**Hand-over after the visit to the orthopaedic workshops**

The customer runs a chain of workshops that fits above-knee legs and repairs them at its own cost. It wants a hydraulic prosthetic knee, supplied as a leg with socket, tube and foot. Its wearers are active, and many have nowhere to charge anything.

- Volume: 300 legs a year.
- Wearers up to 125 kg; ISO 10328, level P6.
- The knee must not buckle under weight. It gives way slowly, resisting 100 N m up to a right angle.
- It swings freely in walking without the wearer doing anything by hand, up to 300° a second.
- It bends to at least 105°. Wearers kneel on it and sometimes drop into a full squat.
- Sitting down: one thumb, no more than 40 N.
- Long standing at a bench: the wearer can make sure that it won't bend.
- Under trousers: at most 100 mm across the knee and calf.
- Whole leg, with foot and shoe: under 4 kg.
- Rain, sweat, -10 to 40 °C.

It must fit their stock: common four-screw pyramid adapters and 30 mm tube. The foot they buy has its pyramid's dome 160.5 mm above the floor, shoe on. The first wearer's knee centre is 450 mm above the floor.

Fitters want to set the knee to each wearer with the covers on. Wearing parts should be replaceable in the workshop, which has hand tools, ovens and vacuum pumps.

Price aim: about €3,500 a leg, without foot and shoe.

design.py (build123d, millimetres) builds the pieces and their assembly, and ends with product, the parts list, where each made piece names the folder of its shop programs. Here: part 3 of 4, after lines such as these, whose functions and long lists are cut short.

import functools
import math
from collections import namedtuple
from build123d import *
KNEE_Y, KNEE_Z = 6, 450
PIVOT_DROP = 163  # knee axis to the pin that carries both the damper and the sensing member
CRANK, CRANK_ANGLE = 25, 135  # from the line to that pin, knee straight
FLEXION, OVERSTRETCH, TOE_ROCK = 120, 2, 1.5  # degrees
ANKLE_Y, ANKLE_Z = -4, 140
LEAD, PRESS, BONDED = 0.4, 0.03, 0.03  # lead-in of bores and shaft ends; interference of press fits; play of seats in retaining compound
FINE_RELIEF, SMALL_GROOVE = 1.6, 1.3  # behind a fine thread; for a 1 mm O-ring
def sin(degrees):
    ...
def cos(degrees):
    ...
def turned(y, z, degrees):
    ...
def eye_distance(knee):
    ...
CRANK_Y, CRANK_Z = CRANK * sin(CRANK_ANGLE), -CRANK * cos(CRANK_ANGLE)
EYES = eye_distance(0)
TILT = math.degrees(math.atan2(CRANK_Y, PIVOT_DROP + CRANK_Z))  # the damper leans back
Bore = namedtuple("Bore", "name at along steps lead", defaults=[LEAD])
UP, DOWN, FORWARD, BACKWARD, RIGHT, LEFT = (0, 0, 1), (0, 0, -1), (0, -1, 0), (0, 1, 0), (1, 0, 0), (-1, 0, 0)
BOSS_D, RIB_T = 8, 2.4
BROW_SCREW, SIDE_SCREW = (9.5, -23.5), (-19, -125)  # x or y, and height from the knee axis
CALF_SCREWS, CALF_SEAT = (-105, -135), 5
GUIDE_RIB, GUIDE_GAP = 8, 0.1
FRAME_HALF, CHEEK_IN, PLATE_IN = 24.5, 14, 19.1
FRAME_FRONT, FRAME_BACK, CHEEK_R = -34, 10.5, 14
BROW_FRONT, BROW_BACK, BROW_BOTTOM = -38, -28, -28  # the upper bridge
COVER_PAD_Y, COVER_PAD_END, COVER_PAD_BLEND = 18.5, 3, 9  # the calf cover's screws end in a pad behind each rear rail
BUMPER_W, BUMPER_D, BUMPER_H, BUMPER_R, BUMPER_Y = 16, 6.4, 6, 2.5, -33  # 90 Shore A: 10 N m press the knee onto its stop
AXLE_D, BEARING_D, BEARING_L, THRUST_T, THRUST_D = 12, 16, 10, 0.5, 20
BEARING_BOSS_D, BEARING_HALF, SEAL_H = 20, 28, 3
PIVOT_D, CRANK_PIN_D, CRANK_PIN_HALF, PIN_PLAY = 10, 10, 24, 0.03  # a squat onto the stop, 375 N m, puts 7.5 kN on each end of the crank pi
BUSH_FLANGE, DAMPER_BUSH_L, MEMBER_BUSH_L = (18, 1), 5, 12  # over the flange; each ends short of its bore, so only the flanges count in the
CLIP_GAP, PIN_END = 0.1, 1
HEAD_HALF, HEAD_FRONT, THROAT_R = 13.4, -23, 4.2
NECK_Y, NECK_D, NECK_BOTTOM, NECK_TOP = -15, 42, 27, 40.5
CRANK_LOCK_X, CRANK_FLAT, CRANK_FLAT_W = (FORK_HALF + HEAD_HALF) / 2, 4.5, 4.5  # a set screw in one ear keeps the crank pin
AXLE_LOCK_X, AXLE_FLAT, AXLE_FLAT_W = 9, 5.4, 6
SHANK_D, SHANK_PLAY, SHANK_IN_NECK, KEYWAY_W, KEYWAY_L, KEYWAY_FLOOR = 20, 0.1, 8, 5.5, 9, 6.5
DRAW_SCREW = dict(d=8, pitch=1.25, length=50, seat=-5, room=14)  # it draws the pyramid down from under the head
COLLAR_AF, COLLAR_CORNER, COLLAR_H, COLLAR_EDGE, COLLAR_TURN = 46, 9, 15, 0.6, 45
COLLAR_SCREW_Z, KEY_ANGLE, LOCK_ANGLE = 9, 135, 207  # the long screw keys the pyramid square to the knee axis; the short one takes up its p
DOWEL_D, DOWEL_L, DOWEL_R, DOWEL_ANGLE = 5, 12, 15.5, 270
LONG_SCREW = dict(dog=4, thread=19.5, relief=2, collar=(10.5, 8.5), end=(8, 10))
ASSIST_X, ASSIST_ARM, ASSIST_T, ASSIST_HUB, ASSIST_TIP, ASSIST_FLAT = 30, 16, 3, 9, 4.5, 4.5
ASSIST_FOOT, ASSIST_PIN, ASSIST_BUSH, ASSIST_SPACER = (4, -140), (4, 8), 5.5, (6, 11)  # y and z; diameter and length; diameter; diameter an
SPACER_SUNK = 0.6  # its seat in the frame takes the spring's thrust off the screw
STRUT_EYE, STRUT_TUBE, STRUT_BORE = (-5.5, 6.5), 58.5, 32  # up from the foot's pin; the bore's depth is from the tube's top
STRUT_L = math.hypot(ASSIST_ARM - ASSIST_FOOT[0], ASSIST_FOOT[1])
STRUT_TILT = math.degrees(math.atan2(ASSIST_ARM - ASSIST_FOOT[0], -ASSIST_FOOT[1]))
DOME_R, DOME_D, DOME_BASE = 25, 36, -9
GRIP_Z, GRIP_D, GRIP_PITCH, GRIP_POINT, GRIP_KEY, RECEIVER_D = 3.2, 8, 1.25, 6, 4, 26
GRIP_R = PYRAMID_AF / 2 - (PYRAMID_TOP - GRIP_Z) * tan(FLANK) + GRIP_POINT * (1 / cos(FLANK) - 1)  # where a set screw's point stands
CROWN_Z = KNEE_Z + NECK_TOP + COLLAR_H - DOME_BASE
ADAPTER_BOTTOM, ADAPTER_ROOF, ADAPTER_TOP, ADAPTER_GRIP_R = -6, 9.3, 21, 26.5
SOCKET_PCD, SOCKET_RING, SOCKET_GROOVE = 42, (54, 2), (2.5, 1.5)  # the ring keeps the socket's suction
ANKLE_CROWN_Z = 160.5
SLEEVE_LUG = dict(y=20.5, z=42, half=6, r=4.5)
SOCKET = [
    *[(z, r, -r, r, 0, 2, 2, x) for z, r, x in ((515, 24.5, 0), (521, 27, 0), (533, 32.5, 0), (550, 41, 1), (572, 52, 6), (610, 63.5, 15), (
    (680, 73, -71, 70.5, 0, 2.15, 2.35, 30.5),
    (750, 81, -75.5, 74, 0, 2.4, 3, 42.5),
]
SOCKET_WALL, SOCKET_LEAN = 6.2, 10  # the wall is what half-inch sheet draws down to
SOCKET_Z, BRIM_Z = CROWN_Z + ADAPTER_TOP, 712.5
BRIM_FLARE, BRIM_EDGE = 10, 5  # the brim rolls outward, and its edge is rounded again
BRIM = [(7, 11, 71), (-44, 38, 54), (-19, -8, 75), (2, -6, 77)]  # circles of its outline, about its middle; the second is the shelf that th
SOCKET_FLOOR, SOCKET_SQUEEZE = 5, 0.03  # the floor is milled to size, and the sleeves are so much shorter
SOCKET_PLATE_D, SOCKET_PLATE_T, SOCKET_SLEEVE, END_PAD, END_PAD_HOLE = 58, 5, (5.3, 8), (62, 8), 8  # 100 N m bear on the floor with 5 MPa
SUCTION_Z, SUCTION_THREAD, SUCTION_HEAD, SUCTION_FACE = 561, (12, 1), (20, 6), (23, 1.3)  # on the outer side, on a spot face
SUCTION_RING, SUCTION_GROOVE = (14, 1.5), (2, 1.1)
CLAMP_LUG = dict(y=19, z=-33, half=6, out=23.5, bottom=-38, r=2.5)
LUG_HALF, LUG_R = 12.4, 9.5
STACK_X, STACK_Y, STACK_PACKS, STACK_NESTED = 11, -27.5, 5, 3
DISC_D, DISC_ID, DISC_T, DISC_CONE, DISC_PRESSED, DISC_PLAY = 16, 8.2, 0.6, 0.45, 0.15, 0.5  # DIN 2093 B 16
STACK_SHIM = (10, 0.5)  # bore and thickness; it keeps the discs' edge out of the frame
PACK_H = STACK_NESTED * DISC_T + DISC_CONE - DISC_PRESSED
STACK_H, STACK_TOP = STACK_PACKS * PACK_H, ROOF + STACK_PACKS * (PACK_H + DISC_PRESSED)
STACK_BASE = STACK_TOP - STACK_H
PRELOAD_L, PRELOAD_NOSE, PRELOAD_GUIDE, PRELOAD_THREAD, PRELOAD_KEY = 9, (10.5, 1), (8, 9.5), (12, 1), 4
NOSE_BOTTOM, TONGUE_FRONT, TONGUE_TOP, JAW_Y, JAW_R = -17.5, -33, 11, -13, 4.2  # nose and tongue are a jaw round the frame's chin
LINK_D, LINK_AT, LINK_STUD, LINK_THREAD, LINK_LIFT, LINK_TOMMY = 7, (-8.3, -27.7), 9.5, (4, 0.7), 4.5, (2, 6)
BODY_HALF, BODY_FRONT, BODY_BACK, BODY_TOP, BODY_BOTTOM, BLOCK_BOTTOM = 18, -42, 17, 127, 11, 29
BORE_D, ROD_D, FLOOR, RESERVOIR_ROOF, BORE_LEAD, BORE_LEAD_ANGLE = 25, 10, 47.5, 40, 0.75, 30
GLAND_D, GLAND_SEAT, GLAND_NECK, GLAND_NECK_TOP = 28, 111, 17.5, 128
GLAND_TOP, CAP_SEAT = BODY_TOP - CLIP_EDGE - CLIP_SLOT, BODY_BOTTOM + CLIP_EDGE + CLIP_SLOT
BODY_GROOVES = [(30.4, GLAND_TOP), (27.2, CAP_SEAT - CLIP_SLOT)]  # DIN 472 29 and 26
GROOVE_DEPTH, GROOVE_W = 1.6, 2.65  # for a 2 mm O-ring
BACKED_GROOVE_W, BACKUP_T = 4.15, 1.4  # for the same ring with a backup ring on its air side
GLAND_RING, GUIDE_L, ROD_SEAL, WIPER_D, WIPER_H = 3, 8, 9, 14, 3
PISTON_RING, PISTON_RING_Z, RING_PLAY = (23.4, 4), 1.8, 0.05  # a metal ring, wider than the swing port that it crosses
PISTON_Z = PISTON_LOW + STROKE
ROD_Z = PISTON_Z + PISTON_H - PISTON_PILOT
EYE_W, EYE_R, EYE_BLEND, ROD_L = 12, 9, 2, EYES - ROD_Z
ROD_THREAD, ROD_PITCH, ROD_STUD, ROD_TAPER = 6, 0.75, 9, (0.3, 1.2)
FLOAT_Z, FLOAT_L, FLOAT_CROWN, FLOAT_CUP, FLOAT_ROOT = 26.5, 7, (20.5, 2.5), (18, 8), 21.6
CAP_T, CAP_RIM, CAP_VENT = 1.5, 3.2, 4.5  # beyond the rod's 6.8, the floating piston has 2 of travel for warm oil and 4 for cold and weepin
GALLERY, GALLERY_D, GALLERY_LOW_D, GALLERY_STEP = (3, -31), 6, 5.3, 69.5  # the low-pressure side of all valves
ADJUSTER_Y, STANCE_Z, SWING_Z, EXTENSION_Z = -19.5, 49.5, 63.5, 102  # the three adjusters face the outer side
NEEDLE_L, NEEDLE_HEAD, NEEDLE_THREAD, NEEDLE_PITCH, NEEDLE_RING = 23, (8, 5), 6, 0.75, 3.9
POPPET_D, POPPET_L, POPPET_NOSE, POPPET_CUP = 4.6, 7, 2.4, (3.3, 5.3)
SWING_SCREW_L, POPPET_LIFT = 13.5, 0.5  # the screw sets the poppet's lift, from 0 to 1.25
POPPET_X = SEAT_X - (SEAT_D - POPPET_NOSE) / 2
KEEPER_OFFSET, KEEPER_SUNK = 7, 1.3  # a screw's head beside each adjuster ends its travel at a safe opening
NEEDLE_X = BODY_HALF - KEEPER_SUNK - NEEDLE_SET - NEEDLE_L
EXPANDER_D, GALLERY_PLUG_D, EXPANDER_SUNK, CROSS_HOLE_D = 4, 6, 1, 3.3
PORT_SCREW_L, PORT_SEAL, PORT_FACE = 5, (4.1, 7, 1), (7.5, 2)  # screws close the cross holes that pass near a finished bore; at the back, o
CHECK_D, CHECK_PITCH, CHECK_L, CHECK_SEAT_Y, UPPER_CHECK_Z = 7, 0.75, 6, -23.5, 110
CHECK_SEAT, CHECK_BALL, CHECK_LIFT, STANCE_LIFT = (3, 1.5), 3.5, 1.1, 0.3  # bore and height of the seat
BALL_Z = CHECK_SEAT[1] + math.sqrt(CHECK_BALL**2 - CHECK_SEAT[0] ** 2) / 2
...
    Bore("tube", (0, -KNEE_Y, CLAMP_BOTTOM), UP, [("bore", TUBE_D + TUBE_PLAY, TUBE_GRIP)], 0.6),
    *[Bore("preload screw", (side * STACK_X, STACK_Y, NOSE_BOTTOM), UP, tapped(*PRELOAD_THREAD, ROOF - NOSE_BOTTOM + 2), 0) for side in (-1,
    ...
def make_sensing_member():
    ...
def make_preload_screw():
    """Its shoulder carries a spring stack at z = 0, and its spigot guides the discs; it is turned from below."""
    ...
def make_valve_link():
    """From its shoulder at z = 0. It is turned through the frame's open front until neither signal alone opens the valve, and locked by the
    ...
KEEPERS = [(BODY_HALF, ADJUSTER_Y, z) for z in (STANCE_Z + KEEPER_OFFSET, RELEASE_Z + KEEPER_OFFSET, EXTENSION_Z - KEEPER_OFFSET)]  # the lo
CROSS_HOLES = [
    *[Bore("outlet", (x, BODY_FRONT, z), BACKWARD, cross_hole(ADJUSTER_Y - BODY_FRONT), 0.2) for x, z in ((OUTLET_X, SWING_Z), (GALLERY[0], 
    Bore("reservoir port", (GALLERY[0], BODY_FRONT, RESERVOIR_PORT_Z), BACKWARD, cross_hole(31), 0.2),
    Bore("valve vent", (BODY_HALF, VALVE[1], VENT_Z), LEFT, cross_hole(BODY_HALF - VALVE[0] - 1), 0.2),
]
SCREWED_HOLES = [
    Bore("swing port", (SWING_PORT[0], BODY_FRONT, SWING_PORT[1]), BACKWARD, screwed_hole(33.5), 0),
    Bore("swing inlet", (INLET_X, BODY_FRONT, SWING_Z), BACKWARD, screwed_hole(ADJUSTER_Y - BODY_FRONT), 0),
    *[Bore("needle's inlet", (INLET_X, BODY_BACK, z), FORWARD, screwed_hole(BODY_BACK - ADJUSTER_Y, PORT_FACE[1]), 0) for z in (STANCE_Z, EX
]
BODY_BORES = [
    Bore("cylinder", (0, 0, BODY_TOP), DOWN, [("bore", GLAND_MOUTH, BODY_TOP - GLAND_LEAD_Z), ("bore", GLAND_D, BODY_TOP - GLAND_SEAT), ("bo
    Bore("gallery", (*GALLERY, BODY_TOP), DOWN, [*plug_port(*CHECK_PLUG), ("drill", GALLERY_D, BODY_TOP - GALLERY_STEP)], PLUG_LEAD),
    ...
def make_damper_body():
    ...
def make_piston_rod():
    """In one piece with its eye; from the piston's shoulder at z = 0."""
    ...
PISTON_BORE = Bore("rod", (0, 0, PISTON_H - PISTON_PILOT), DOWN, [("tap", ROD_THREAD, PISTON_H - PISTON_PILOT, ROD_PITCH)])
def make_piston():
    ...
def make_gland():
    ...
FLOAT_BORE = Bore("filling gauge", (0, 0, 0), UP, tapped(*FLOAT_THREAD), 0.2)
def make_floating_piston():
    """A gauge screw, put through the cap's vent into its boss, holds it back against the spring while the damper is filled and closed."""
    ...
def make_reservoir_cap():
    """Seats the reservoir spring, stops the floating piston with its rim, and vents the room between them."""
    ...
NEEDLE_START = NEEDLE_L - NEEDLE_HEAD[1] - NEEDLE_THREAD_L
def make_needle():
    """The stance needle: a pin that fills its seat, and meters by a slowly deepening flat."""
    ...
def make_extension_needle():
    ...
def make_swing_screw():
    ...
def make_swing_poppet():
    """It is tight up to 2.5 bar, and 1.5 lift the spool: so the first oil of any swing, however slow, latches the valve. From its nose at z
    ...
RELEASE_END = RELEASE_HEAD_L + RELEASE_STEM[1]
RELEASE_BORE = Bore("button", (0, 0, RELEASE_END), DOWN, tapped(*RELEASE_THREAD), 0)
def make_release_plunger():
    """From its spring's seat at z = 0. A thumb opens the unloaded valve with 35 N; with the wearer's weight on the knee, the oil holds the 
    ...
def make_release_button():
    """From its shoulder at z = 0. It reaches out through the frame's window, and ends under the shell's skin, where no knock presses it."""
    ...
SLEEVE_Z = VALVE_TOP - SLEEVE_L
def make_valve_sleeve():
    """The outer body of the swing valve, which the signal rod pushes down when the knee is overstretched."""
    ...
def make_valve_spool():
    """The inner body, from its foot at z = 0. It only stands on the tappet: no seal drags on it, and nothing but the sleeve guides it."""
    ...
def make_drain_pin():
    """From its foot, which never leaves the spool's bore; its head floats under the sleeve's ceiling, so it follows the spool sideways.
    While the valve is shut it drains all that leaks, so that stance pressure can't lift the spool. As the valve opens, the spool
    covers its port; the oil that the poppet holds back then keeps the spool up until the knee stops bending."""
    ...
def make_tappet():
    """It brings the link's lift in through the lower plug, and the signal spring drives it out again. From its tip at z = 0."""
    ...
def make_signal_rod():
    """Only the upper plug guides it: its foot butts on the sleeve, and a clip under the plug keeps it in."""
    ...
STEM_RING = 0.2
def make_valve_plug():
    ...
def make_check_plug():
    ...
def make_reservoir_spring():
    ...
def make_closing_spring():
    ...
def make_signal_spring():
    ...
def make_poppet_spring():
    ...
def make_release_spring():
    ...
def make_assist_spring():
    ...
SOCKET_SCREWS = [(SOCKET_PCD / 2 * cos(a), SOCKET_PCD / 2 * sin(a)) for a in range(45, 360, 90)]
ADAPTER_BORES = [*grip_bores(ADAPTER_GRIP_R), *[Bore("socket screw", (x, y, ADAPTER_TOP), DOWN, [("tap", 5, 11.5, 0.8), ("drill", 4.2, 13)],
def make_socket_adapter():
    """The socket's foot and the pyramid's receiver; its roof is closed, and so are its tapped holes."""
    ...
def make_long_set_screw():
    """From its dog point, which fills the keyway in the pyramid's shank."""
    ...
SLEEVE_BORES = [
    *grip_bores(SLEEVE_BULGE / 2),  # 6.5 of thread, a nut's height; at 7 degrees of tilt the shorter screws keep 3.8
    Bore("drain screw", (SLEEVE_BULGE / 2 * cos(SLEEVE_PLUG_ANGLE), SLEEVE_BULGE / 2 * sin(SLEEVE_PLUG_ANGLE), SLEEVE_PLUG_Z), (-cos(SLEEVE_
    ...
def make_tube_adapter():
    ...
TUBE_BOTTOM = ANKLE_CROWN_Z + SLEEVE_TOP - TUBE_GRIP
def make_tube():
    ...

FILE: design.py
SOCKET_BRIM = Plane((SOCKET[-1][-1], 0, BRIM_Z), x_dir=(cos(SOCKET_LEAN), 0, -sin(SOCKET_LEAN)), z_dir=(sin(SOCKET_LEAN), 0, cos(SOCKET_LEAN)))


def socket_form(out, lowest, flare, flange):
    """The surface that lies so far outside the socket's, from its floor up to where it flares out onto a flat flange."""
    under = SOCKET_BRIM.offset(-SOCKET_WALL - out)
    rows = [(z, half, front, back, mid, *(2 + (n - 2) * half / (half + out) for n in fullness), x) for z, half, front, back, mid, *fullness, x in SOCKET]  # the wall stays even in the corners
    with BuildPart(mode=Mode.PRIVATE) as form:
        add(lofted(rows, 20, out))
        split(bisect_by=Plane.XY.offset(lowest))
        split(bisect_by=under, keep=Keep.BOTTOM)
        add(slab(flange, under, 0, 20))
        root = min(form.faces().filter_by(under), key=lambda face: abs(under.to_local_coords(face.center()).Z)).inner_wires()[0]
        fillet(root.edges(), flare)
    return form.part


def socket_cast(flange):
    """The cast of the wearer's thigh, on its base."""
    return socket_form(-SOCKET_WALL, SOCKET_Z + SOCKET_FLOOR, BRIM_FLARE, flange)


def suction_port():
    """Square to the wall, low on the outer side."""
    rows = [(half + x, z) for z, half, *_, x in eased(SOCKET, 20)]
    k = min(range(len(rows)), key=lambda k: abs(rows[k][1] - SUCTION_Z))
    inward = Vector(rows[k - 1][1] - rows[k + 1][1], 0, rows[k + 1][0] - rows[k - 1][0]).normalized()
    return Bore("suction valve", tuple(Vector(rows[k][0], 0, rows[k][1]) - inward * 0.5), tuple(inward),
                [("flat", SUCTION_FACE[0], SUCTION_FACE[1] + 0.5), *tapped(*SUCTION_THREAD, SOCKET_WALL + 3.5)], 0)


SOCKET_BORES = [*[Bore("sleeve", (x, y, SOCKET_Z), UP, [("drill", SOCKET_SLEEVE[1] + 0.1, SOCKET_FLOOR + 0.5)], 0) for x, y in SOCKET_SCREWS], suction_port()]
PLATE_BORES = [Bore("screw", (x, y, SOCKET_PLATE_T), DOWN, [("drill", 5.5, SOCKET_PLATE_T + 0.5)], 2.85) for x, y in SOCKET_SCREWS]
CLAMPED = SOCKET_FLOOR - SOCKET_SQUEEZE


def make_socket():
    """Drawn hot over the cast, then milled at floor, brim and valve; about the adapter's axis."""
    with BuildPart() as socket:
        add(socket_form(0, SOCKET_Z + SOCKET_FLOOR - SOCKET_WALL, BRIM_FLARE - SOCKET_WALL, belt(BRIM)))
        fillet(socket.faces().sort_by(Axis.Z)[0].edges(), SOCKET_WALL + 1)
        split(bisect_by=Plane.XY.offset(SOCKET_Z))
        split(bisect_by=SOCKET_BRIM, keep=Keep.BOTTOM)
        fillet(socket.faces().sort_by(Axis((0, 0, 0), SOCKET_BRIM.z_dir))[-1].edges(), BRIM_EDGE)
        add(socket_cast(pane(-120, 120, -120, 120)), mode=Mode.SUBTRACT)
        add([bored(hole) for hole in SOCKET_BORES], mode=Mode.SUBTRACT)
    return socket.part


def make_socket_sleeve():
    """It limits the squeeze on the socket's floor and takes the rest of a screw's preload, so that the plastic's creep can't loosen it."""
    with BuildPart() as sleeve:
        add(band(*SOCKET_SLEEVE, 0, CLAMPED))
    return sleeve.part


def make_socket_plate():
    with BuildPart() as plate:
        Cylinder(SOCKET_PLATE_D / 2, SOCKET_PLATE_T, align=(Align.CENTER, Align.CENTER, Align.MIN))
        chamfer(plate.edges().filter_by(GeomType.CIRCLE), LEAD)
        add([bored(hole) for hole in PLATE_BORES], mode=Mode.SUBTRACT)
    return plate.part


def make_end_pad():
    """A key reaches the socket's screws through it."""
    with BuildPart() as pad:
        with BuildSketch():
            Circle(END_PAD[0] / 2)
            with Locations(*SOCKET_SCREWS):
                Circle(END_PAD_HOLE / 2, mode=Mode.SUBTRACT)
        extrude(amount=END_PAD[1])
    return pad.part


# ---------------------------------------------------------------- bought: foot and shoe
def make_ankle_yoke():
    """The moving half of the ankle, about its axis, with the standard pyramid on top."""
    crown = Pos(0, -ANKLE_Y, ANKLE_CROWN_Z - ANKLE_Z)
    with BuildPart() as yoke:
        with BuildSketch(Plane.YZ):
            add(belt([(0, 0, 11), (10, -24, -8), (25, -17, 6), (13, 4, 8), (-6, 8, 4)]))
        extrude(amount=18, both=True)
        add(brick(-12, 12, -30, 50, -30, 9), mode=Mode.SUBTRACT)
        for side in (-1, 1):  # the caps of the ankle axle and of the damper's pin
            add([post(19, (side * 17, 0, 0), (side, 0, 0), 4), post(8, (side * 17, 25, -17), (side, 0, 0), 2.5)])
        fillet(yoke.edges().filter_by(GeomType.CIRCLE).filter_by(lambda e: abs(e.center().X) > 19), 1.2)
        add(post(12, (-13, 0, 0), RIGHT, 26))
        add(crown * square_post(pyramid_blank() & brick(-30, 30, -30, 30, DOME_BASE, 30)))
    return yoke.part


def make_foot():
    """The ankle's housing on its keel, in a foam foot shell."""
    with BuildPart() as foot:
        with BuildSketch(Plane.YZ):
            add(belt([(-12, 62, 8), (34, 62, 8), (33, 104, 9), (8, 128, -8), (ANKLE_Y, ANKLE_Z, 8.5), (-12, 122, 8)]))
        extrude(amount=11.7, both=True)
        with BuildSketch(Plane.YZ):
            add(pane(-21, 10, 60, 122, 9))
        extrude(amount=15, both=True)
        add(post(12.1, (-15, ANKLE_Y, ANKLE_Z), RIGHT, 30), mode=Mode.SUBTRACT)
        add(lofted(UPPER, 12, -LEATHER - 0.5, LAST_SKEW) & slab(belt([(-170, INSOLE, 0), (90, INSOLE, 0), (90, 92, 0), (28, 98, -33), (-45, 88, 0), (-170, 88, 0)]), Plane.YZ, -60, 60))
    return foot.part


def on_leather(last, start, way):
    """Where a line from inside the shoe comes out of it, and the direction that is square to the leather there."""
    return max(last.find_intersection_points(Axis(start, way)), key=lambda hit: hit[0].dot(Vector(way)))


def vamp_vents(last):
    """Staggered rows of holes across the vamp, clear of the quarters and the laces."""
    front, back, lowest = VAMP
    quarter, holes = Face(belt(QUARTER).outer_wire().offset_2d(VENT_D + 1)), []
    for row, y in enumerate(range(front, back, round(VENT_PITCH * cos(30)))):
        section = max((last & Face.make_rect(300, 300, Plane.XZ.offset(-y))).edges(), key=lambda edge: edge.length)
        count = int(section.length / VENT_PITCH / 2 - 0.5)
        for k in range(-count, count + 1):
            p = section @ (0.5 + (k + row % 2 / 2) * VENT_PITCH / section.length)
            laced = y > EYELETS[-1][1] - 2 * LACE_W and p.Z > QUARTER[4][1]
            if p.Z > lowest and not laced and not quarter.is_inside((p.Y, p.Z)):
                normal = max(last.faces(), key=lambda face: face.area).normal_at(p)
                holes.append(post(VENT_D, p + normal, -normal, LEATHER + 2))
    return holes


def flat_lace(start, end, loop=0):
    run = Vector(end) - Vector(start)
    lace = belt([(0, 0, LACE_W / 2), (run.length, 0, loop or LACE_W / 2)])
    if loop:
        lace -= belt([(run.length / 2, 0, 0.8), (run.length, 0, loop - LACE_W)])
    return slab(lace, Plane(start, x_dir=run, z_dir=run.cross(Vector(UP).cross(run))), -1.2, 1.2)


def make_shoe():
    @functools.cache
    def last(out):
        return lofted(UPPER, 12, out, LAST_SKEW)

    def on_instep(x, y, r=0):
        return x + LAST_SKEW * y, y, r

    tongue = belt([on_instep(-TONGUE_HALF, -120), on_instep(TONGUE_HALF, -120), on_instep(TONGUE_HALF, 0), on_instep(-TONGUE_HALF, 0)])
    with BuildSketch(mode=Mode.PRIVATE) as laces:
        for (x0, y0), (x1, y1) in [(EYELETS[-1], EYELETS[-1]), *zip(EYELETS, EYELETS[1:]), *zip(EYELETS[1:], EYELETS)]:
            add(belt([on_instep(LACE_W - x0, y0, LACE_W / 2), on_instep(x1 - LACE_W, y1, LACE_W / 2)]))
    eyelets = [on_leather(last(QUARTER_PROUD), on_instep(side * x, y, INSOLE), UP) for x, y in EYELETS for side in (-1, 1)]
    heel = LAST_SKEW * HEEL_TAB[0][0]
    with BuildPart() as shoe:
        add(last(0))
        add((last(QUARTER_PROUD) & slab(belt(QUARTER), Plane.YZ, -60, 60)) - slab(tongue, Plane.XY, 0, 120))
        add([post(EYELET_D[1], p - 2 * normal, normal, 3) for p, normal in eyelets])
        add([last(3.5) & slab(face, Plane.XY, 50, 120) for face in laces.faces()])
        add(last(-LEATHER) & brick(-70, 70, -170, 90, INSOLE, 120), mode=Mode.SUBTRACT)
        add(slab(belt(COLLAR), Plane.YZ, -60, 60), mode=Mode.SUBTRACT)
        add(slab(belt(HEEL_TAB) - Pos(*HEEL_TAB[1][:2]) * Face(Wire.make_circle(2.5)), Plane.YZ, heel - HEEL_TAB_HALF, heel + HEEL_TAB_HALF))
        sole = (lofted(SOLE, 7, 0, LAST_SKEW) & brick(-70, 70, -170, 90, -1, WELT_Z)) + (lofted(SOLE, 7, -WELT_STEP, LAST_SKEW) & brick(-70, 70, -170, 90, WELT_Z - 1, INSOLE))
        add(sole & slab(belt(TOE_SPRING), Plane.YZ, -60, 60))
        add([post(EYELET_D[0], p + normal, -normal, 6) for p, normal in eyelets], mode=Mode.SUBTRACT)
        add(Pos(KNOT) * spun([(0, 0), (5, 0), (7, 3), (7, 9), (4.5, 12), (0, 12.5)]))
        for end, loop in BOW:
            add(flat_lace(Vector(KNOT) + (0, 0, 7), end, loop))
        add(flat_lace(BOW[-1][0], LACE_END))
        add(vamp_vents(last(0)), mode=Mode.SUBTRACT)
    return shoe.part


# ---------------------------------------------------------------- bought: standard parts
def socket_screw(d, length, head, height, key):
    with BuildPart() as screw:
        with BuildSketch(Plane.XZ):
            Polygon((0, -length), (0.38 * d, -length), (d / 2, 0.12 * d - length), (d / 2, 0), (head / 2, 0), (head / 2, 0.9 * height), (head / 2 - 0.08 * height, height), (0, height), align=None)
        revolve(axis=Axis.Z)
        add(hexagon(key, height, -0.55 * height), mode=Mode.SUBTRACT)
    return screw.part


def button_screw(d, length, head, height, key):
    rim, crown = (head / 2, 0.15 * height), (0.2 * head, height)
    with BuildPart() as screw:
        with BuildSketch(Plane.XZ):
            with BuildLine():
                Polyline(crown, (0, height), (0, -length), (0.4 * d, -length), (d / 2, 0.1 * d - length), (d / 2, 0), (head / 2, 0), rim)
                RadiusArc(rim, crown, -0.53 * head)
            make_face()
        revolve(axis=Axis.Z)
        add(hexagon(key, height, -0.6 * height), mode=Mode.SUBTRACT)
    return screw.part


def make_link_nut():
    with BuildPart() as nut:
        add(hexagon(7, 0, 2))
        add(spun([(0, 0), (3.5, 0), (4.1, 0.45), (4.1, 1.55), (3.5, 2), (0, 2)]), mode=Mode.INTERSECT)
        Cylinder(2, 6, mode=Mode.SUBTRACT)
    return nut.part


def countersunk_screw(d, length, key):
    head = 1.12 * d
    with BuildPart() as screw:
        add(spun([(0, -length), (0.4 * d, -length), (d / 2, 0.1 * d - length), (d / 2, d / 2 - head), (head, 0), (0, 0)]))
        add(hexagon(key, 0, -0.44 * d), mode=Mode.SUBTRACT)
    return screw.part


def flat_point_screw(d, length):
    with BuildPart() as screw:
        add(spun([(0, -length), (d / 2 - 0.6, -length), (d / 2, 0.6 - length), (d / 2, 0), (0, 0)]))
        add(hexagon(d / 2, 0, -0.6 * d), mode=Mode.SUBTRACT)
    return screw.part


def set_screw(length):
    """An M8 screw, from its oval point at z = 0."""
    r = GRIP_D / 2
    rise = GRIP_POINT - math.sqrt(GRIP_POINT**2 - r**2)
    with BuildPart() as screw:
        with BuildSketch(Plane.XZ):
            with BuildLine():
                RadiusArc((0, 0), (r, rise), -GRIP_POINT)
                Polyline((r, rise), (r, length - 0.6), (r - 0.6, length), (0, length), (0, 0))
            make_face()
        revolve(axis=Axis.Z)
        add(hexagon(GRIP_KEY, length, -4.5), mode=Mode.SUBTRACT)
    return screw.part


def sleeve_part(bore, outside, length, lead=0):
    """A plain bush, washer, ring or pin, standing on z = 0."""
    with BuildPart() as part:
        Cylinder(outside / 2, length, align=(Align.CENTER, Align.CENTER, Align.MIN))
        if lead:
            chamfer(part.edges().filter_by(GeomType.CIRCLE), lead)
        if bore:
            Cylinder(bore / 2, 3 * length, mode=Mode.SUBTRACT)
    return part.part


def make_insert():
    with BuildPart() as insert:
        add(band(3, 4, -4, 4))
    return insert.part


def flanged_bush(length):
    """Its flange bears at z = 0."""
    r, (flange, t) = PIVOT_D / 2, BUSH_FLANGE
    with BuildPart() as bush:
        add(spun([(r, t - length), (r + 0.8, t - length), (r + 1, t + 0.6 - length), (r + 1, 0), (flange / 2, 0), (flange / 2, t), (r + LEAD, t), (r, t - LEAD)]))
    return bush.part


def o_ring(bore, cord):
    with BuildPart() as ring:
        Torus((bore + cord) / 2, cord / 2)
    return ring.part


def lip_seal(shaft, outside, height):
    lip, r = shaft / 2, outside / 2 + 0.15  # its rubber skin is made oversize
    with BuildPart() as seal:
        add(spun([(lip + 0.3, 0), (r - LEAD, 0), (r, LEAD), (r, height), (lip + 1.2, height), (lip + 0.9, 1.5), (lip + 0.4, height), (lip, height), (lip + 0.3, 1.2)]))
    return seal.part


def make_bearing_cup():
    with BuildPart() as cup:
        Cylinder(BEARING_D / 2, BEARING_L)
        fillet(cup.edges().filter_by(GeomType.CIRCLE), 0.4)
        Cylinder(BEARING_D / 2 - 0.5, BEARING_L - 1, mode=Mode.SUBTRACT)
        Cylinder(AXLE_D / 2 + 0.3, BEARING_L, mode=Mode.SUBTRACT)
    return cup.part


def make_bearing_needles():
    middle = (AXLE_D + 1.5) / 2
    with BuildPart() as needles:
        Cylinder(middle + 0.2, BEARING_L - 1.2)
        Cylinder(middle - 0.2, BEARING_L, mode=Mode.SUBTRACT)
        with PolarLocations(middle, 28):
            Cylinder(0.74, BEARING_L - 1.2)
    return needles.part


def bore_circlip(groove, lug, width, gap):
    outer, across = groove / 2, gap / 2 + 2
    reach = outer - lug + 2
    turn = math.asin(across / reach)
    with BuildPart() as ring:
        with BuildSketch():
            Circle(outer + width)
            with Locations((0, -0.2 * width)):
                Circle(outer - 0.8 * width, mode=Mode.SUBTRACT)
            with Locations(Rot(0, 0, math.degrees(turn))):
                with Locations((-gap / 4, -outer)):
                    Rectangle(4 + gap / 2, 2 * lug)
            mirror(about=Plane.YZ)
            Circle(outer, mode=Mode.INTERSECT)
            Rectangle(gap, 2 * outer, align=(Align.CENTER, Align.MAX), mode=Mode.SUBTRACT)
            with Locations(*[(side * across, -reach * math.cos(turn)) for side in (-1, 1)]):
                Circle(1, mode=Mode.SUBTRACT)
        extrude(amount=1.2)
    return ring.part


def shaft_circlip(groove, thick, lug, width, hole, gap):
    inner, across = groove / 2, gap / 2 + hole
    with BuildPart() as ring:
        with BuildSketch():
            with Locations((0, 0.2 * width)):
                Circle(inner + 0.8 * width)
            with Locations((-across, -0.6 * inner), (across, -0.6 * inner)):
                Rectangle(2 * hole, inner + lug, align=(Align.CENTER, Align.MAX))
            Circle(inner + lug, mode=Mode.INTERSECT)
            Circle(inner, mode=Mode.SUBTRACT)
            Rectangle(gap, inner + 2 * lug, align=(Align.CENTER, Align.MAX), mode=Mode.SUBTRACT)
            with Locations(*[(side * across, -math.sqrt((inner + lug - hole) ** 2 - across**2)) for side in (-1, 1)]):
                Circle(hole / 2, mode=Mode.SUBTRACT)
        extrude(amount=thick)
    return ring.part


BALL_PLUNGER_D = 4  # thread, M
BALL_PLUNGER_L = 9  # body length, without the nose
BALL_PLUNGER_NOSE = 2.5  # ball diameter
BALL_PLUNGER_S = 0.8  # stroke; the nose stands out as far
BALL_PLUNGER_SLOT = 0.6  # screwdriver slot's width; 0 with a hexagon socket
BALL_PLUNGER_HEX = 0  # hexagon socket across flats; 0 with a slot
BALL_PLUNGER_DEEP = 0.7  # depth of the slot or socket


def make_ball_plunger_body():
    r = BALL_PLUNGER_NOSE / 2
    lip = 0.12 * r
    mouth = math.sqrt(r * r - max(0, r - BALL_PLUNGER_S - lip) ** 2) + 0.02
    with BuildPart() as body:
        with Locations((0, 0, -BALL_PLUNGER_L / 2)):
            Cylinder(BALL_PLUNGER_D / 2, BALL_PLUNGER_L)
        chamfer(body.edges().filter_by(GeomType.CIRCLE), 0.08 * BALL_PLUNGER_D)
        with Locations((0, 0, -lip / 2)):
            Cylinder(mouth, lip, mode=Mode.SUBTRACT)  # rolled in, keeps the ball
        with Locations((0, 0, -lip - 0.3 * BALL_PLUNGER_L)):
            Cylinder(r + 0.05, 0.6 * BALL_PLUNGER_L, mode=Mode.SUBTRACT)  # room for the spring
        if BALL_PLUNGER_SLOT:
            with Locations((0, 0, BALL_PLUNGER_DEEP / 2 - BALL_PLUNGER_L)):
                Box(2 * BALL_PLUNGER_D, BALL_PLUNGER_SLOT, BALL_PLUNGER_DEEP, mode=Mode.SUBTRACT)
        else:
            with BuildSketch(Plane.XY.offset(-BALL_PLUNGER_L)):
                RegularPolygon(BALL_PLUNGER_HEX / 2, 6, major_radius=False)
            extrude(amount=BALL_PLUNGER_DEEP, mode=Mode.SUBTRACT)
    return body.part


def make_ball_plunger_ball():
    with BuildPart() as ball:
        with Locations((0, 0, BALL_PLUNGER_S - BALL_PLUNGER_NOSE / 2)):
            Sphere(BALL_PLUNGER_NOSE / 2)
    return ball.part


def ball(d):
    with BuildPart() as part:
        Sphere(d / 2)
    return part.part


def check_valve(reverse):
    """The oil enters at z = 0 and lifts the ball off its seat. The key goes in at that end, or in the reverse kind at the other."""
    r, seat, height = CHECK_D / 2, CHECK_SEAT[0] / 2, CHECK_SEAT[1]
    with BuildPart() as valve:
        add(spun([(seat, 0), (r - 0.2, 0), (r, 0.2), (r, CHECK_L - 0.2), (r - 0.2, CHECK_L), (2.6, CHECK_L), (2.6, height), (seat, height)]))
        add(post(5.4, (0, 0, CHECK_L), DOWN, 1.5) if reverse else brick(-2.8, 2.8, -0.6, 0.6, CHECK_L - 0.7, CHECK_L))
        add(hexagon(3, CHECK_L, -1.5) if reverse else hexagon(3, 0, 0.9), mode=Mode.SUBTRACT)
    return valve.part


def make_refill_valve():
    """The oil enters by the key socket at z = 0, and lifts the disc off its seat against a bar."""
    r, room, seat, height = REFILL_THREAD[0] / 2, REFILL_DISC[0] / 2 + 1, REFILL_SEAT[0] / 2, REFILL_SEAT[1]
    with BuildPart() as valve:
        add(spun([(seat, 0), (r - LEAD, 0), (r, LEAD), (r, REFILL_L - LEAD), (r - LEAD, REFILL_L), (room, REFILL_L), (room, height), (seat, height)]))
        add(brick(-room - 0.2, room + 0.2, -1, 1, height + REFILL_DISC[1] + REFILL_LIFT, REFILL_L))
        add(hexagon(REFILL_SEAT[0], 0, height - 1), mode=Mode.SUBTRACT)
    return valve.part


def make_e_clip():
    with BuildPart() as clip:
        with BuildSketch():
            Circle(3)
            Circle(SIGNAL_GROOVE[0] / 2, mode=Mode.SUBTRACT)
            Rectangle(1.94, 3, align=(Align.CENTER, Align.MAX), mode=Mode.SUBTRACT)
        extrude(amount=0.6)
    return clip.part


def make_piston_ring():
    """Its stepped joint lies toward +x, where the cylinder has no port."""
    bore, width = PISTON_RING
    with BuildPart() as ring:
        add(band(bore, BORE_D, 0, width))
        add([brick(0, BORE_D, -2, -1.9, 0, width / 2), brick(0, BORE_D, -2, 2, width / 2 - 0.01, width / 2 + 0.01), brick(0, BORE_D, 1.9, 2, width / 2, width)], mode=Mode.SUBTRACT)
    return ring.part


def make_relief_valve():
    with BuildPart() as valve:
        add(sleeve_part(0, CHECK_D, RELIEF_L, 0.2))
        add([hexagon(3, 0, 2), post(2, (0, 0, RELIEF_L), DOWN, 2)], mode=Mode.SUBTRACT)
    return valve.part


SUCTION_L = SOCKET_WALL - SUCTION_FACE[1]


def make_suction_valve():
    """It lets the air out as the thigh goes in, and its button lets it in again. Its head bears at z = 0, round its O-ring."""
    t, (head, height), middle, (width, depth) = SUCTION_THREAD[0] / 2, SUCTION_HEAD, sum(SUCTION_RING), SUCTION_GROOVE
    with BuildPart() as valve:
        add(spun([(0, -SUCTION_L), (t - 0.6, -SUCTION_L), (t, 0.6 - SUCTION_L), (t, 0), (head / 2, 0), (head / 2, height - 2.5), (head / 2 - 1, height - 1.5),
                  (t, height - 1.5), (t - 1, height), (0, height)]))
        add([post(t, (0, 0, -SUCTION_L), UP, 3), band(middle - width, middle + width, 0, depth)], mode=Mode.SUBTRACT)
    return valve.part


def make_spring_stack():
    """Packs of nested disc springs, set against each other; the lowest stands on its inner edge."""
    with BuildPart() as stack:
        for k in range(STACK_PACKS):
            low, high = (DISC_ID / 2, DISC_D / 2)[:: 1 if k % 2 == 0 else -1]
            z, nest = k * PACK_H, STACK_NESTED * DISC_T
            add(spun([(low, z - 0.02 * bool(k)), (high, z + PACK_H - nest), (high, z + PACK_H), (low, z + nest)]))
    return stack.part


def facing(at, along, turn=0):
    """The place of a round piece whose z axis points along a direction."""
    across = (0, 1, 0) if abs(along[0]) > 0.99 else None if along[0] else (1, 0, 0)
    return Plane(at, x_dir=across, z_dir=along).location * Rot(0, 0, turn)


def threads(*holes):
    def at(hole, depth):
        return [a + b * depth for a, b in zip(hole.at, hole.along)]

    return [{"male": False, "d": step[1], "pitch": step[3], "from": at(hole, hole.steps[k - 1][2] if k else 0), "to": at(hole, step[2])}
            for hole in holes for k, step in enumerate(hole.steps) if step[0] == "tap"]


def male(d, pitch, start, end):
    return [{"male": True, "d": d, "pitch": pitch, "from": [0, 0, start], "to": [0, 0, end]}]


if __name__ == "__main__":
    knee = Pos(0, KNEE_Y, KNEE_Z)
    pivot = Pos(0, KNEE_Y, KNEE_Z - PIVOT_DROP)
    damper = pivot * Rot(-TILT, 0, 0)
    valve = damper * Pos(*VALVE)
    gland = damper * Pos(0, 0, GLAND_SEAT)
    crank = knee * Pos(0, CRANK_Y, CRANK_Z)
    neck = knee * Pos(0, NECK_Y, NECK_TOP)
    crown = Pos(0, KNEE_Y + NECK_Y, CROWN_Z)
    plate = crown * Pos(0, 0, ADAPTER_TOP + CLAMPED)
    strut = knee * Pos(ASSIST_X, *ASSIST_FOOT) * Rot(-STRUT_TILT, 0, 0)
    sleeve = Pos(0, 0, ANKLE_CROWN_Z)
    sides = (-1, 1)

    def outward(angle):
        return round(cos(angle), 9), round(sin(angle), 9), 0

    def radial(angle, r, z):
        return facing((r * cos(angle), r * sin(angle), z), outward(angle))

    stance_needle, extension_needle, poppet = (damper * facing((x, ADJUSTER_Y, z), RIGHT) for x, z in ((NEEDLE_X, STANCE_Z), (NEEDLE_X, EXTENSION_Z), (POPPET_X, SWING_Z)))
    poppet_floor, swing_screw = poppet * Pos(0, 0, POPPET_L - POPPET_CUP[1]), poppet * Pos(0, 0, POPPET_L + POPPET_LIFT)
    adjuster_ends = [stance_needle * Pos(0, 0, NEEDLE_L), extension_needle * Pos(0, 0, NEEDLE_L), swing_screw * Pos(0, 0, SWING_SCREW_L)]
    keepers = [damper * facing(at, RIGHT) * Pos(0, 0, -KEEPER_SUNK) for at in KEEPERS]
    check_plugs = [*(damper * facing((GALLERY[0], BODY_FRONT, z), FORWARD) for z in (UPPER_CHECK_Z, STANCE_Z)), damper * Pos(*GALLERY, BODY_TOP)]
    refill = damper * Pos(0, REFILL_Y, RESERVOIR_ROOF + FLOOR_VALVE_SUNK)
    checks = [damper * facing((RELEASE_FACE, ADJUSTER_Y, RELEASE_Z), LEFT), damper * facing((GALLERY[0], CHECK_SEAT_Y - CHECK_L, UPPER_CHECK_Z), BACKWARD)]
    release = damper * facing((RELEASE_X, ADJUSTER_Y, RELEASE_Z), RIGHT)
    release_seat = release * Pos(0, 0, RELEASE_FACE - RELEASE_X)
    stance_check = damper * facing((GALLERY[0], CHECK_SEAT_Y, STANCE_Z), FORWARD)
    valve_plugs = [valve * facing((0, 0, VALVE_FACE), DOWN), valve * Pos(0, 0, BODY_TOP)]
    expanders = [damper * facing(hole.at, hole.along) * Pos(0, 0, EXPANDER_SUNK) for hole in CROSS_HOLES]
    ports = [damper * facing(hole.at, [-v for v in hole.along]) * Pos(0, 0, -PORT_FACE[1] * (hole.along == FORWARD)) for hole in SCREWED_HOLES]
    stacks = [pivot * Pos(s * STACK_X, STACK_Y, STACK_BASE) for s in sides]
    bearings = [knee * facing((s * (CHEEK_IN + BEARING_L / 2), 0, 0), RIGHT) for s in sides]
    detent = knee * facing((BOLT_TIP - DETENT_AT, BOLT_Y - BOLT_D / 2 - DETENT_GAP, BOLT_Z), BACKWARD)
    assist_crank = knee * facing((ASSIST_X - ASSIST_T / 2, 0, 0), RIGHT)
    grips = [radial(a, GRIP_R, GRIP_Z) for a in range(0, 360, 90)]
    calf_seats = [(s * (PLATE_IN + FRAME_HALF) / 2, COVER_PAD_Y + CALF_SEAT, z) for s in sides for z in CALF_SCREWS]
    drain, suction = next(h for h in SLEEVE_BORES if h.name == "drain screw"), SOCKET_BORES[-1]
    suction_seat = Pos(0, KNEE_Y + NECK_Y, 0) * facing(suction.at, [-v for v in suction.along]) * Pos(0, 0, -suction.steps[0][2])

    valve_plug, check_plug, check, check_ball = make_valve_plug(), make_check_plug(), check_valve(False), ball(CHECK_BALL)
    expander, on_seat = sleeve_part(0, EXPANDER_D + PRESS, EXPANDER_D, 0.2), Pos(0, 0, BALL_Z)
    port_screw, port_seal = button_screw(4, PORT_SCREW_L, 7.6, 2.2, 2.5), sleeve_part(*PORT_SEAL)
    preload_screw, stack, shim = make_preload_screw(), make_spring_stack(), sleeve_part(STACK_SHIM[0], DISC_D, STACK_SHIM[1])
    needle_ring, plug_ring, check_ring, stem_ring = o_ring(6, 1), o_ring(10.5, PLUG_RING), o_ring(6.5, PLUG_RING), o_ring(3, 1)
    cup, rollers, axle_seal, thrust = make_bearing_cup(), make_bearing_needles(), lip_seal(AXLE_D, BEARING_D, SEAL_H), make_thrust_washer()
    lower_clip, axle_clip = shaft_circlip(9.6, 1, 3.3, 1.8, 1.5, 2.4), shaft_circlip(11.5, 1, 3.3, 1.8, 1.7, 2.6)
    damper_bush, member_bush, socket_sleeve = flanged_bush(DAMPER_BUSH_L), flanged_bush(MEMBER_BUSH_L), make_socket_sleeve()
    cover_screw, side_screw, clamp_screw, socket_bolt = socket_screw(3, 10, 5.5, 3, 2.5), socket_screw(3, 8, 5.5, 3, 2.5), socket_screw(5, 12, 8.5, 5, 4), countersunk_screw(5, 20, 3)
    short_grip, adapter_grip, proud_grip = set_screw(14), set_screw(16), set_screw(18)
    keeper = button_screw(4, 6, 7.6, 2.2, 2.5)

    assembly = Compound(children=[
        Pos(0, 0, 0) * make_shoe(),  # Shoe-1
        Pos(0, 0, 0) * make_foot(),  # Foot-1
        Pos(0, ANKLE_Y, ANKLE_Z) * make_ankle_yoke(),  # Ankle yoke-1
        sleeve * make_tube_adapter(),  # Tube adapter-1
        *[sleeve * grips[k] * short_grip for k in (1, 3)],  # Set screw
        *[sleeve * grips[k] * proud_grip for k in (0, 2)],  # Side set screw
        sleeve * facing(drain.at, [-v for v in drain.along]) * countersunk_screw(3, 6, 2),  # Drain screw-1
        sleeve * facing((0.5 - SLEEVE_LUG["half"], SLEEVE_LUG["y"], SLEEVE_LUG["z"]), LEFT) * clamp_screw,  # Clamp screw-1
        Pos(0, 0, TUBE_BOTTOM) * make_tube(),  # Tube-1
        pivot * make_sensing_member(),  # Sensing member-1
        pivot * facing((CLAMP_LUG["half"] - 0.5, CLAMP_LUG["y"] - KNEE_Y, CLAMP_LUG["z"]), RIGHT) * clamp_screw,  # Clamp screw-2
        *[pivot * facing((s * LUG_HALF, 0, 0), (s, 0, 0)) * member_bush for s in sides],  # Member bush
        *[place * preload_screw for place in stacks],  # Preload screw
        *[place * stack for place in stacks],  # Spring stack
        *[place * Pos(0, 0, STACK_H) * shim for place in stacks],  # Stack shim
        pivot * Pos(*LINK_AT, TONGUE_TOP + LINK_LIFT) * make_valve_link(),  # Valve link-1
        pivot * Pos(*LINK_AT, TONGUE_TOP) * make_link_nut(),  # Link nut-1
        knee * make_frame(),  # Frame-1
        pivot * facing((0, 0, 0), RIGHT) * make_lower_pin(),  # Lower pin-1
        *[pivot * facing((s * (FRAME_HALF + CLIP_GAP), 0, 0), (s, 0, 0)) * lower_clip for s in sides],  # Lower circlip
        *[place * cup for place in bearings],  # Bearing cup
        *[place * rollers for place in bearings],  # Bearing needles
        *[knee * facing((s * (BEARING_HALF - LEAD - SEAL_H), 0, 0), (s, 0, 0)) * axle_seal for s in sides],  # Axle seal
        knee * Pos(0, BUMPER_Y, NECK_BOTTOM - BUMPER_H) * make_extension_bumper(),  # Extension bumper-1

        knee * facing((BOLT_TIP, BOLT_Y, BOLT_Z), LEFT, 180) * make_lock_bolt(),  # Lock bolt-1
        knee * facing((ROCKER_X, BOLT_Y + ROCKER_T / 2, ROCKER_Z), FORWARD) * make_lock_rocker(),  # Lock rocker-1
        knee * facing((ROCKER_X, FRAME_FRONT + 6, ROCKER_Z), BACKWARD) * sleeve_part(0, ROCKER_PIN, 16, 0.3),  # Rocker pin-1
        detent * make_ball_plunger_body(),  # Detent body-1
        detent * Pos(0, 0, DETENT_GAP + BOLT_PLAY / 2 + DETENT_DEPTH - 0.01 - BALL_PLUNGER_S) * make_ball_plunger_ball(),  # Detent ball-1
        damper * make_damper_body(),  # Damper body-1
        *[damper * facing((s * BODY_HALF, 0, 0), (s, 0, 0)) * damper_bush for s in sides],  # Damper bush
        refill * make_refill_valve(),  # Refill valve-1
        refill * Pos(0, 0, REFILL_SEAT[1]) * sleeve_part(0, *REFILL_DISC),  # Refill disc-1
        *[place * check for place in checks],  # Check valve
        *[place * on_seat * check_ball for place in checks],  # Check ball
        stance_check * check_valve(True),  # Stance check valve-1
        stance_check * on_seat * check_ball,  # Stance check ball-1
        damper * Pos(0, RELIEF_Y, RESERVOIR_ROOF + FLOOR_VALVE_SUNK) * make_relief_valve(),  # Relief valve-1
        *[place * expander for place in expanders],  # Expander plug
        *[place * port_seal for place in ports],  # Port seal
        *[place * Pos(0, 0, PORT_SEAL[2]) * port_screw for place in ports],  # Port screw
        damper * Pos(*GALLERY, BLOCK_BOTTOM + EXPANDER_SUNK) * sleeve_part(0, GALLERY_PLUG_D + PRESS, GALLERY_PLUG_D, 0.2),  # Gallery plug-1
        *[place * check_plug for place in check_plugs],  # Check plug
        *[place * Pos(0, 0, -PLUG_NECK / 2) * check_ring for place in check_plugs],  # Check plug ring
        stance_needle * make_needle(),  # Needle-1
        extension_needle * make_extension_needle(),  # Extension needle-1
        poppet * make_swing_poppet(),  # Swing poppet-1
        poppet_floor * make_poppet_spring(),  # Poppet spring-1
        swing_screw * make_swing_screw(),  # Swing screw-1
        *[place * Pos(0, 0, SMALL_GROOVE / 2 - NEEDLE_RING) * needle_ring for place in adjuster_ends],  # Needle ring
        release * make_release_plunger(),  # Release plunger-1
        release * Pos(0, 0, RELEASE_HEAD_L - NEEDLE_RING + SMALL_GROOVE / 2) * needle_ring,  # Release ring-1
        release_seat * make_release_spring(),  # Release spring-1
        release * Pos(0, 0, RELEASE_END) * make_release_button(),  # Release button-1
        *[place * keeper for place in keepers],  # Keeper screw
        *[place * valve_plug for place in valve_plugs],  # Valve plug
        *[place * Pos(0, 0, -PLUG_NECK / 2) * plug_ring for place in valve_plugs],  # Valve plug ring
        *[place * Pos(0, 0, STEM_RING - SMALL_GROOVE / 2) * stem_ring for place in valve_plugs],  # Stem ring
        valve * Pos(0, 0, SLEEVE_Z) * make_valve_sleeve(),  # Valve sleeve-1
        valve * Pos(0, 0, VALVE_TOP) * make_signal_rod(),  # Signal rod-1
        valve * Pos(0, 0, SIGNAL_CLIP_Z) * make_e_clip(),  # Signal clip-1
        valve * Pos(0, 0, DRAIN_FOOT) * make_drain_pin(),  # Drain pin-1
        valve * Pos(0, 0, SPOOL_Z) * make_valve_spool(),  # Valve spool-1
        valve * Pos(0, 0, TAPPET_Z) * make_tappet(),  # Tappet-1
        valve * Pos(0, 0, SPOOL_TOP) * make_closing_spring(),  # Closing spring-1
        valve * Pos(0, 0, TAPPET_REST + TAPPET_FLANGE[1]) * make_signal_spring(),  # Signal spring-1
        gland * make_gland(),  # Gland-1
        gland * Pos(0, 0, GLAND_RING + GROOVE_W / 2) * o_ring(24, 2),  # Gland ring-1
        gland * Pos(0, 0, GLAND_RING + BACKED_GROOVE_W - BACKUP_T) * sleeve_part(GLAND_D - 2 * GROOVE_DEPTH, GLAND_D, BACKUP_T),  # Gland backup ring-1
        gland * sleeve_part(ROD_D, ROD_D + 2, GUIDE_L, 0.3),  # Guide bush-1
        gland * Pos(0, 0, ROD_SEAL + GROOVE_W / 2) * o_ring(10, 2),  # Rod ring-1
        gland * Pos(0, 0, ROD_SEAL + BACKED_GROOVE_W - BACKUP_T) * sleeve_part(ROD_D, ROD_D + 2 * GROOVE_DEPTH, BACKUP_T),  # Backup ring-1
        damper * Pos(0, 0, GLAND_NECK_TOP - WIPER_H) * lip_seal(ROD_D, WIPER_D, WIPER_H),  # Wiper-1
        damper * Pos(0, 0, GLAND_TOP) * Rot(0, 0, 180) * bore_circlip(BODY_GROOVES[0][0], 4.8, 3, 5.4),  # Gland circlip-1
        damper * Pos(0, 0, PISTON_Z) * make_piston(),  # Piston-1
        damper * Pos(0, 0, PISTON_Z + PISTON_RING_Z + RING_PLAY / 2) * make_piston_ring(),  # Piston ring-1
        damper * Pos(0, 0, ROD_Z) * make_piston_rod(),  # Piston rod-1
        crank * facing((-EYE_W / 2, 0, 0), RIGHT) * sleeve_part(CRANK_PIN_D, CRANK_PIN_D + 2, EYE_W, 0.3),  # Eye bush-1
        damper * Pos(0, 0, FLOAT_Z) * make_floating_piston(),  # Floating piston-1
        damper * Pos(0, 0, FLOAT_Z + FLOAT_L / 2) * o_ring(21, 2),  # Floating piston ring-1
        damper * Pos(0, 0, CAP_SEAT + CAP_T) * make_reservoir_spring(),  # Reservoir spring-1
        damper * Pos(0, 0, CAP_SEAT) * make_reservoir_cap(),  # Reservoir cap-1
        damper * Pos(0, 0, CAP_SEAT - 1.2) * bore_circlip(BODY_GROOVES[1][0], 4.5, 2.8, 5.2),  # Reservoir circlip-1
        knee * make_knee_head(),  # Knee head-1
        knee * facing((0, 0, 0), RIGHT) * make_knee_axle(),  # Knee axle-1
        *[knee * facing((s * HEAD_HALF, 0, 0), (s, 0, 0)) * thrust for s in sides],  # Thrust washer
        *[knee * facing((x, 0, 0), (s, 0, 0), 90) * axle_clip for s, x in zip(sides, AXLE_CLIPS)],  # Axle circlip
        assist_crank * make_assist_crank(),  # Assist crank-1
        assist_crank * Pos(ASSIST_ARM, 0, 0) * sleeve_part(ASSIST_PIN[0], ASSIST_BUSH, ASSIST_T, 0.2),  # Assist bush-1
        assist_crank * Pos(ASSIST_ARM, 0, (ASSIST_T - ASSIST_PIN[1]) / 2) * sleeve_part(0, *ASSIST_PIN, 0.4),  # Assist pin-1
        strut * Pos(0, 0, STRUT_L) * make_assist_rod(),  # Assist rod-1
        strut * Pos(0, 0, STRUT_EYE[1]) * make_assist_spring(),  # Assist spring-1
        strut * make_assist_guide(),  # Assist guide-1
        knee * facing((FRAME_HALF - SPACER_SUNK, *ASSIST_FOOT), RIGHT) * sleeve_part(4.2, *ASSIST_SPACER),  # Assist spacer-1
        knee * facing((FRAME_HALF - SPACER_SUNK + ASSIST_SPACER[1], *ASSIST_FOOT), RIGHT) * button_screw(4, 16, 7.6, 2.2, 2.5),  # Assist screw-1
        crank * facing((0, 0, 0), RIGHT) * make_crank_pin(),  # Crank pin-1
        crank * facing((CRANK_LOCK_X, CRANK_FLAT + 5, 0), BACKWARD) * flat_point_screw(4, 5),  # Crank lock screw-1
        neck * Pos(*turned(DOWEL_R, 0, DOWEL_ANGLE), -DOWEL_L / 2) * sleeve_part(0, DOWEL_D, DOWEL_L, 0.5),  # Collar dowel-1
        neck * Rot(0, 0, COLLAR_TURN) * make_pyramid_collar(),  # Pyramid collar-1
        crown * make_pyramid(),  # Pyramid-1
        knee * facing((0, NECK_Y, DRAW_SCREW["seat"]), DOWN) * socket_screw(DRAW_SCREW["d"], DRAW_SCREW["length"], 13, 8, 6),  # Draw screw-1
        neck * radial(KEY_ANGLE, KEYWAY_FLOOR, COLLAR_SCREW_Z) * make_long_set_screw(),  # Long set screw-1
        neck * radial(LOCK_ANGLE, (SHANK_D - SHANK_PLAY) / 2 + 12, COLLAR_SCREW_Z) * flat_point_screw(GRIP_D, 12),  # Pyramid lock screw-1
        knee * facing((AXLE_LOCK_X, -AXLE_FLAT - 12, 0), FORWARD) * flat_point_screw(5, 12),  # Axle lock screw-1
        Pos(0, 0, 0) * make_front_shell(),  # Front shell-1
        Pos(0, 0, 0) * make_kneeling_pad(),  # Kneeling pad-1
        Pos(0, 0, 0) * make_calf_cover(),  # Calf cover-1
        knee * facing((BROW_SCREW[0], FRAME_FRONT, BROW_SCREW[1]), BACKWARD) * make_insert(),  # Shell insert-1
        *[knee * facing((s * (FRAME_HALF + GUIDE_GAP + RIB_T), *SIDE_SCREW), (s, 0, 0)) * side_screw for s in sides],  # Shell screw
        *[knee * facing(at, BACKWARD) * cover_screw for at in [(BROW_SCREW[0], BROW_BACK, BROW_SCREW[1]), *calf_seats]],  # Cover screw
        crown * make_socket_adapter(),  # Socket adapter-1
        *[crown * grip * adapter_grip for grip in grips],  # Adapter set screw
        crown * Pos(0, 0, ADAPTER_TOP - SOCKET_GROOVE[1] / 2) * o_ring(*SOCKET_RING),  # Socket ring-1
        Pos(0, KNEE_Y + NECK_Y, 0) * make_socket(),  # Socket-1
        *[crown * Pos(x, y, ADAPTER_TOP) * socket_sleeve for x, y in SOCKET_SCREWS],  # Socket sleeve
        plate * make_socket_plate(),  # Socket plate-1
        *[plate * Pos(x, y, SOCKET_PLATE_T) * socket_bolt for x, y in SOCKET_SCREWS],  # Socket screw
        plate * Pos(0, 0, SOCKET_PLATE_T) * make_end_pad(),  # End pad-1
        suction_seat * make_suction_valve(),  # Suction valve-1
        suction_seat * Pos(0, 0, SUCTION_GROOVE[1] / 2) * o_ring(*SUCTION_RING),  # Suction ring-1
    ])

    def made(name, material, finish, **more):
        return {name: {"folder": name.lower().replace(" ", "_"), "material": material, "finish": finish, **more}}

    def bought(name, sold_as, material=None, finish=None, grams=None, **more):
        given = {"material": material, "finish": finish, "grams": grams}
        return {name: {"bought": sold_as, **{key: value for key, value in given.items() if value}, **more}}

    def copies(name, *numbers):
        return [f"{name}-{n}" for n in numbers]

    def one(*names):
        return [f"{name}-1" for name in names]

    def point(place, *at):
        return list((place * Pos(*at)).position)

    def put(names, way=None, travel=0, **more):
        return {"put": [names] if isinstance(names, str) else names, **({"from": list(way), "travel": travel} if way else {}), **more}

    def aside(name, steps, way=None, travel=0, **more):
        return [{"group": name, "steps": steps}, put("@" + name, way, travel, **more)]

    def opened(name):
        return put(name, in_place="opened")  # a seal, stretched or folded into its groove

    def spring_between(copy, fixed, moving, place, length):
        return {"copy": copy, "from": [fixed, point(place, 0, 0, 0)], "to": [moving, point(place, 0, 0, length)]}

    def tilt_at(angle):
        return math.degrees(math.atan2(CRANK * sin(CRANK_ANGLE - angle), PIVOT_DROP - CRANK * cos(CRANK_ANGLE - angle))) - TILT

    def strut_at(angle):
        """How far the assist strut has turned forward."""
        y, z = (a - b for a, b in zip(turned(ASSIST_ARM, 0, -angle), ASSIST_FOOT))
        return STRUT_TILT - math.degrees(math.atan2(y, z)), math.hypot(y, z) - STRUT_L

    def pose(seconds, ankle=0, toe=0, knee=0, lock=0, poppet=0, release=0):
        oil = (eye_distance(knee) - EYES) * (ROD_D / BORE_D) ** 2  # the rod's volume moves the floating piston
        return {"move": {"ankle": ankle, "toe load": toe, "knee": knee, "reservoir": oil, "poppet": poppet, "release": release, "lock": lock}, "seconds": seconds}

    rod_up, rod_down, strut_down = (0, sin(TILT), cos(TILT)), (0, -sin(TILT), -cos(TILT)), (0, -sin(STRUT_TILT), -cos(STRUT_TILT))
    block_front, block_back = (0, -cos(TILT), sin(TILT)), (0, cos(TILT), -sin(TILT))
    tilts = [tilt_at(angle) for angle in range(-OVERSTRETCH, FLEXION + 1)]
    strut_turns, strut_travels = zip(*(strut_at(angle) for angle in range(-OVERSTRETCH, FLEXION + 1)))
    lined, clip_steel = "mild steel strip with sintered bronze and PTFE lining", "spring steel"
    ankle = "hydraulic ankle-foot unit with pyramid and foot shell, size 23, 125 kg"
    plunger, needle_bearing = "ball plunger M4 x 9, slot, steel, 4 to 9 N", "full complement drawn cup needle bearing HN1210, 12 x 16 x 10, greased, 11.4 kN static"
    free_check, sprung_check = "screw-in ball check valve M7 x 0.75 x 6, opens at 0.2 bar, 350 bar", "screw-in ball check valve M7 x 0.75 x 6, reverse flow, opens at 3 bar, 350 bar"
    plate_check = "screw-in plate check valve M14 x 1 x 9, seat 8, opens at 0.05 bar, 250 bar"
    grip_thread = lambda length: male(GRIP_D, GRIP_PITCH, 1.6, length)
    needle_thread = male(NEEDLE_THREAD, NEEDLE_PITCH, NEEDLE_START, NEEDLE_L - NEEDLE_HEAD[1] - FINE_RELIEF)

    product = {
        "name": "Hydraulic prosthetic knee module, with socket, tube and foot",
        "yearly": 300,
        "pieces": {
            **made("Front shell", "PETG", "silver paint"),
            **made("Calf cover", "PETG", "silver paint"),
            **made("Kneeling pad", "rubber EPDM", "black rubber"),
            **made("Frame", "aluminium 7075-T6", "black anodised", threads=threads(*FRAME_BORES)),
            **made("Knee head", "aluminium 7075-T6", "black anodised", threads=threads(*HEAD_BORES)),
            **made("Pyramid collar", "aluminium 7075-T6", "grey anodised", threads=threads(*COLLAR_BORES)),
            **made("Pyramid", "stainless steel 420", "hardened steel", threads=threads(PYRAMID_BORE)),
            **made("Knee axle", "bearing steel 100Cr6", "chrome"),
            **made("Assist crank", "stainless steel 304", "stainless steel"),
            **made("Assist rod", "stainless steel 303", "stainless steel"),
            **made("Assist guide", "phosphor bronze", "bronze"),
            **made("Assist spring", "spring steel", "zinc steel"),
            **made("Crank pin", "stainless steel 420", "stainless steel"),
            **made("Lower pin", "stainless steel 420", "stainless steel"),
            **made("Extension bumper", "rubber NBR", "black rubber"),
            **made("Thrust washer", "acetal (POM)", "white plastic"),
            **made("Lock bolt", "stainless steel 420", "stainless steel"),
            **made("Lock rocker", "stainless steel 304", "stainless steel"),
            **made("Sensing member", "aluminium 7075-T6", "black anodised", threads=threads(*MEMBER_BORES)),
            **made("Preload screw", "stainless steel 420", "stainless steel", threads=male(*PRELOAD_THREAD, -PRELOAD_NOSE[1] - 0.75, -PRELOAD_L)),
            **made("Valve link", "stainless steel 420", "stainless steel", threads=male(*LINK_THREAD, -FINE_RELIEF, -LINK_STUD)),
            **made("Damper body", "aluminium 6061-T6", "dark grey anodised", threads=threads(*BODY_BORES)),
            **made("Piston rod", "alloy steel 42CrMo4", "chrome", threads=male(ROD_THREAD, ROD_PITCH, -FINE_RELIEF, -ROD_STUD)),
            **made("Piston", "aluminium 7075-T6", "aluminium", threads=threads(PISTON_BORE)),
            **made("Gland", "aluminium 7075-T6", "aluminium"),
            **made("Floating piston", "aluminium 6061-T6", "aluminium", threads=threads(FLOAT_BORE)),
            **made("Reservoir cap", "aluminium 6061-T6", "aluminium"),
            **made("Needle", "stainless steel 303", "stainless steel", threads=needle_thread),
            **made("Extension needle", "stainless steel 303", "stainless steel", threads=needle_thread),
            **made("Swing screw", "stainless steel 303", "stainless steel", threads=male(NEEDLE_THREAD, NEEDLE_PITCH, 0, SWING_SCREW_L - NEEDLE_HEAD[1] - FINE_RELIEF)),
            **made("Swing poppet", "stainless steel 303", "stainless steel"),
            **made("Valve sleeve", "stainless steel 420", "stainless steel"),
            **made("Valve spool", "stainless steel 420", "stainless steel"),
            **made("Drain pin", "stainless steel 420", "stainless steel"),
            **made("Tappet", "stainless steel 420", "stainless steel"),
            **made("Signal rod", "stainless steel 420", "stainless steel"),
            **made("Release plunger", "stainless steel 303", "stainless steel", threads=threads(RELEASE_BORE)),
            **made("Release button", "aluminium 7075-T6", "black anodised", threads=male(*RELEASE_THREAD[:2], -SMALL_GROOVE, -BUTTON_STUD)),
            **made("Valve plug", "stainless steel 303", "stainless steel", threads=male(*VALVE_PLUG[:2], -PLUG_NECK, -PLUG_L)),
            **made("Check plug", "stainless steel 303", "stainless steel", threads=male(*CHECK_PLUG[:2], -PLUG_NECK, -PLUG_L)),
            **made("Reservoir spring", "spring steel", "spring steel"),
            **made("Closing spring", "spring steel", "spring steel"),
            **made("Signal spring", "spring steel", "spring steel"),
            **made("Poppet spring", "spring steel", "spring steel"),
            **made("Release spring", "spring steel", "spring steel"),
            **made("Tube", "aluminium 7075-T6", "aluminium"),
            **made("Tube adapter", "aluminium 7075-T6", "black anodised", threads=threads(*SLEEVE_BORES)),
            **made("Socket adapter", "aluminium 7075-T6", "black anodised", threads=threads(*ADAPTER_BORES)),
            **made("Long set screw", "alloy steel 42CrMo4", "blackened steel", threads=male(GRIP_D, GRIP_PITCH, LONG_SCREW["dog"] + 0.5, LONG_SCREW["thread"] - LONG_SCREW["relief"])),
            **made("Socket", "PP", "black plastic", threads=threads(*SOCKET_BORES)),
            **made("Socket sleeve", "aluminium 7075-T6", "aluminium"),
            **made("Socket plate", "aluminium 6061-T6", "aluminium"),
            **made("End pad", "foam", "black foam"),
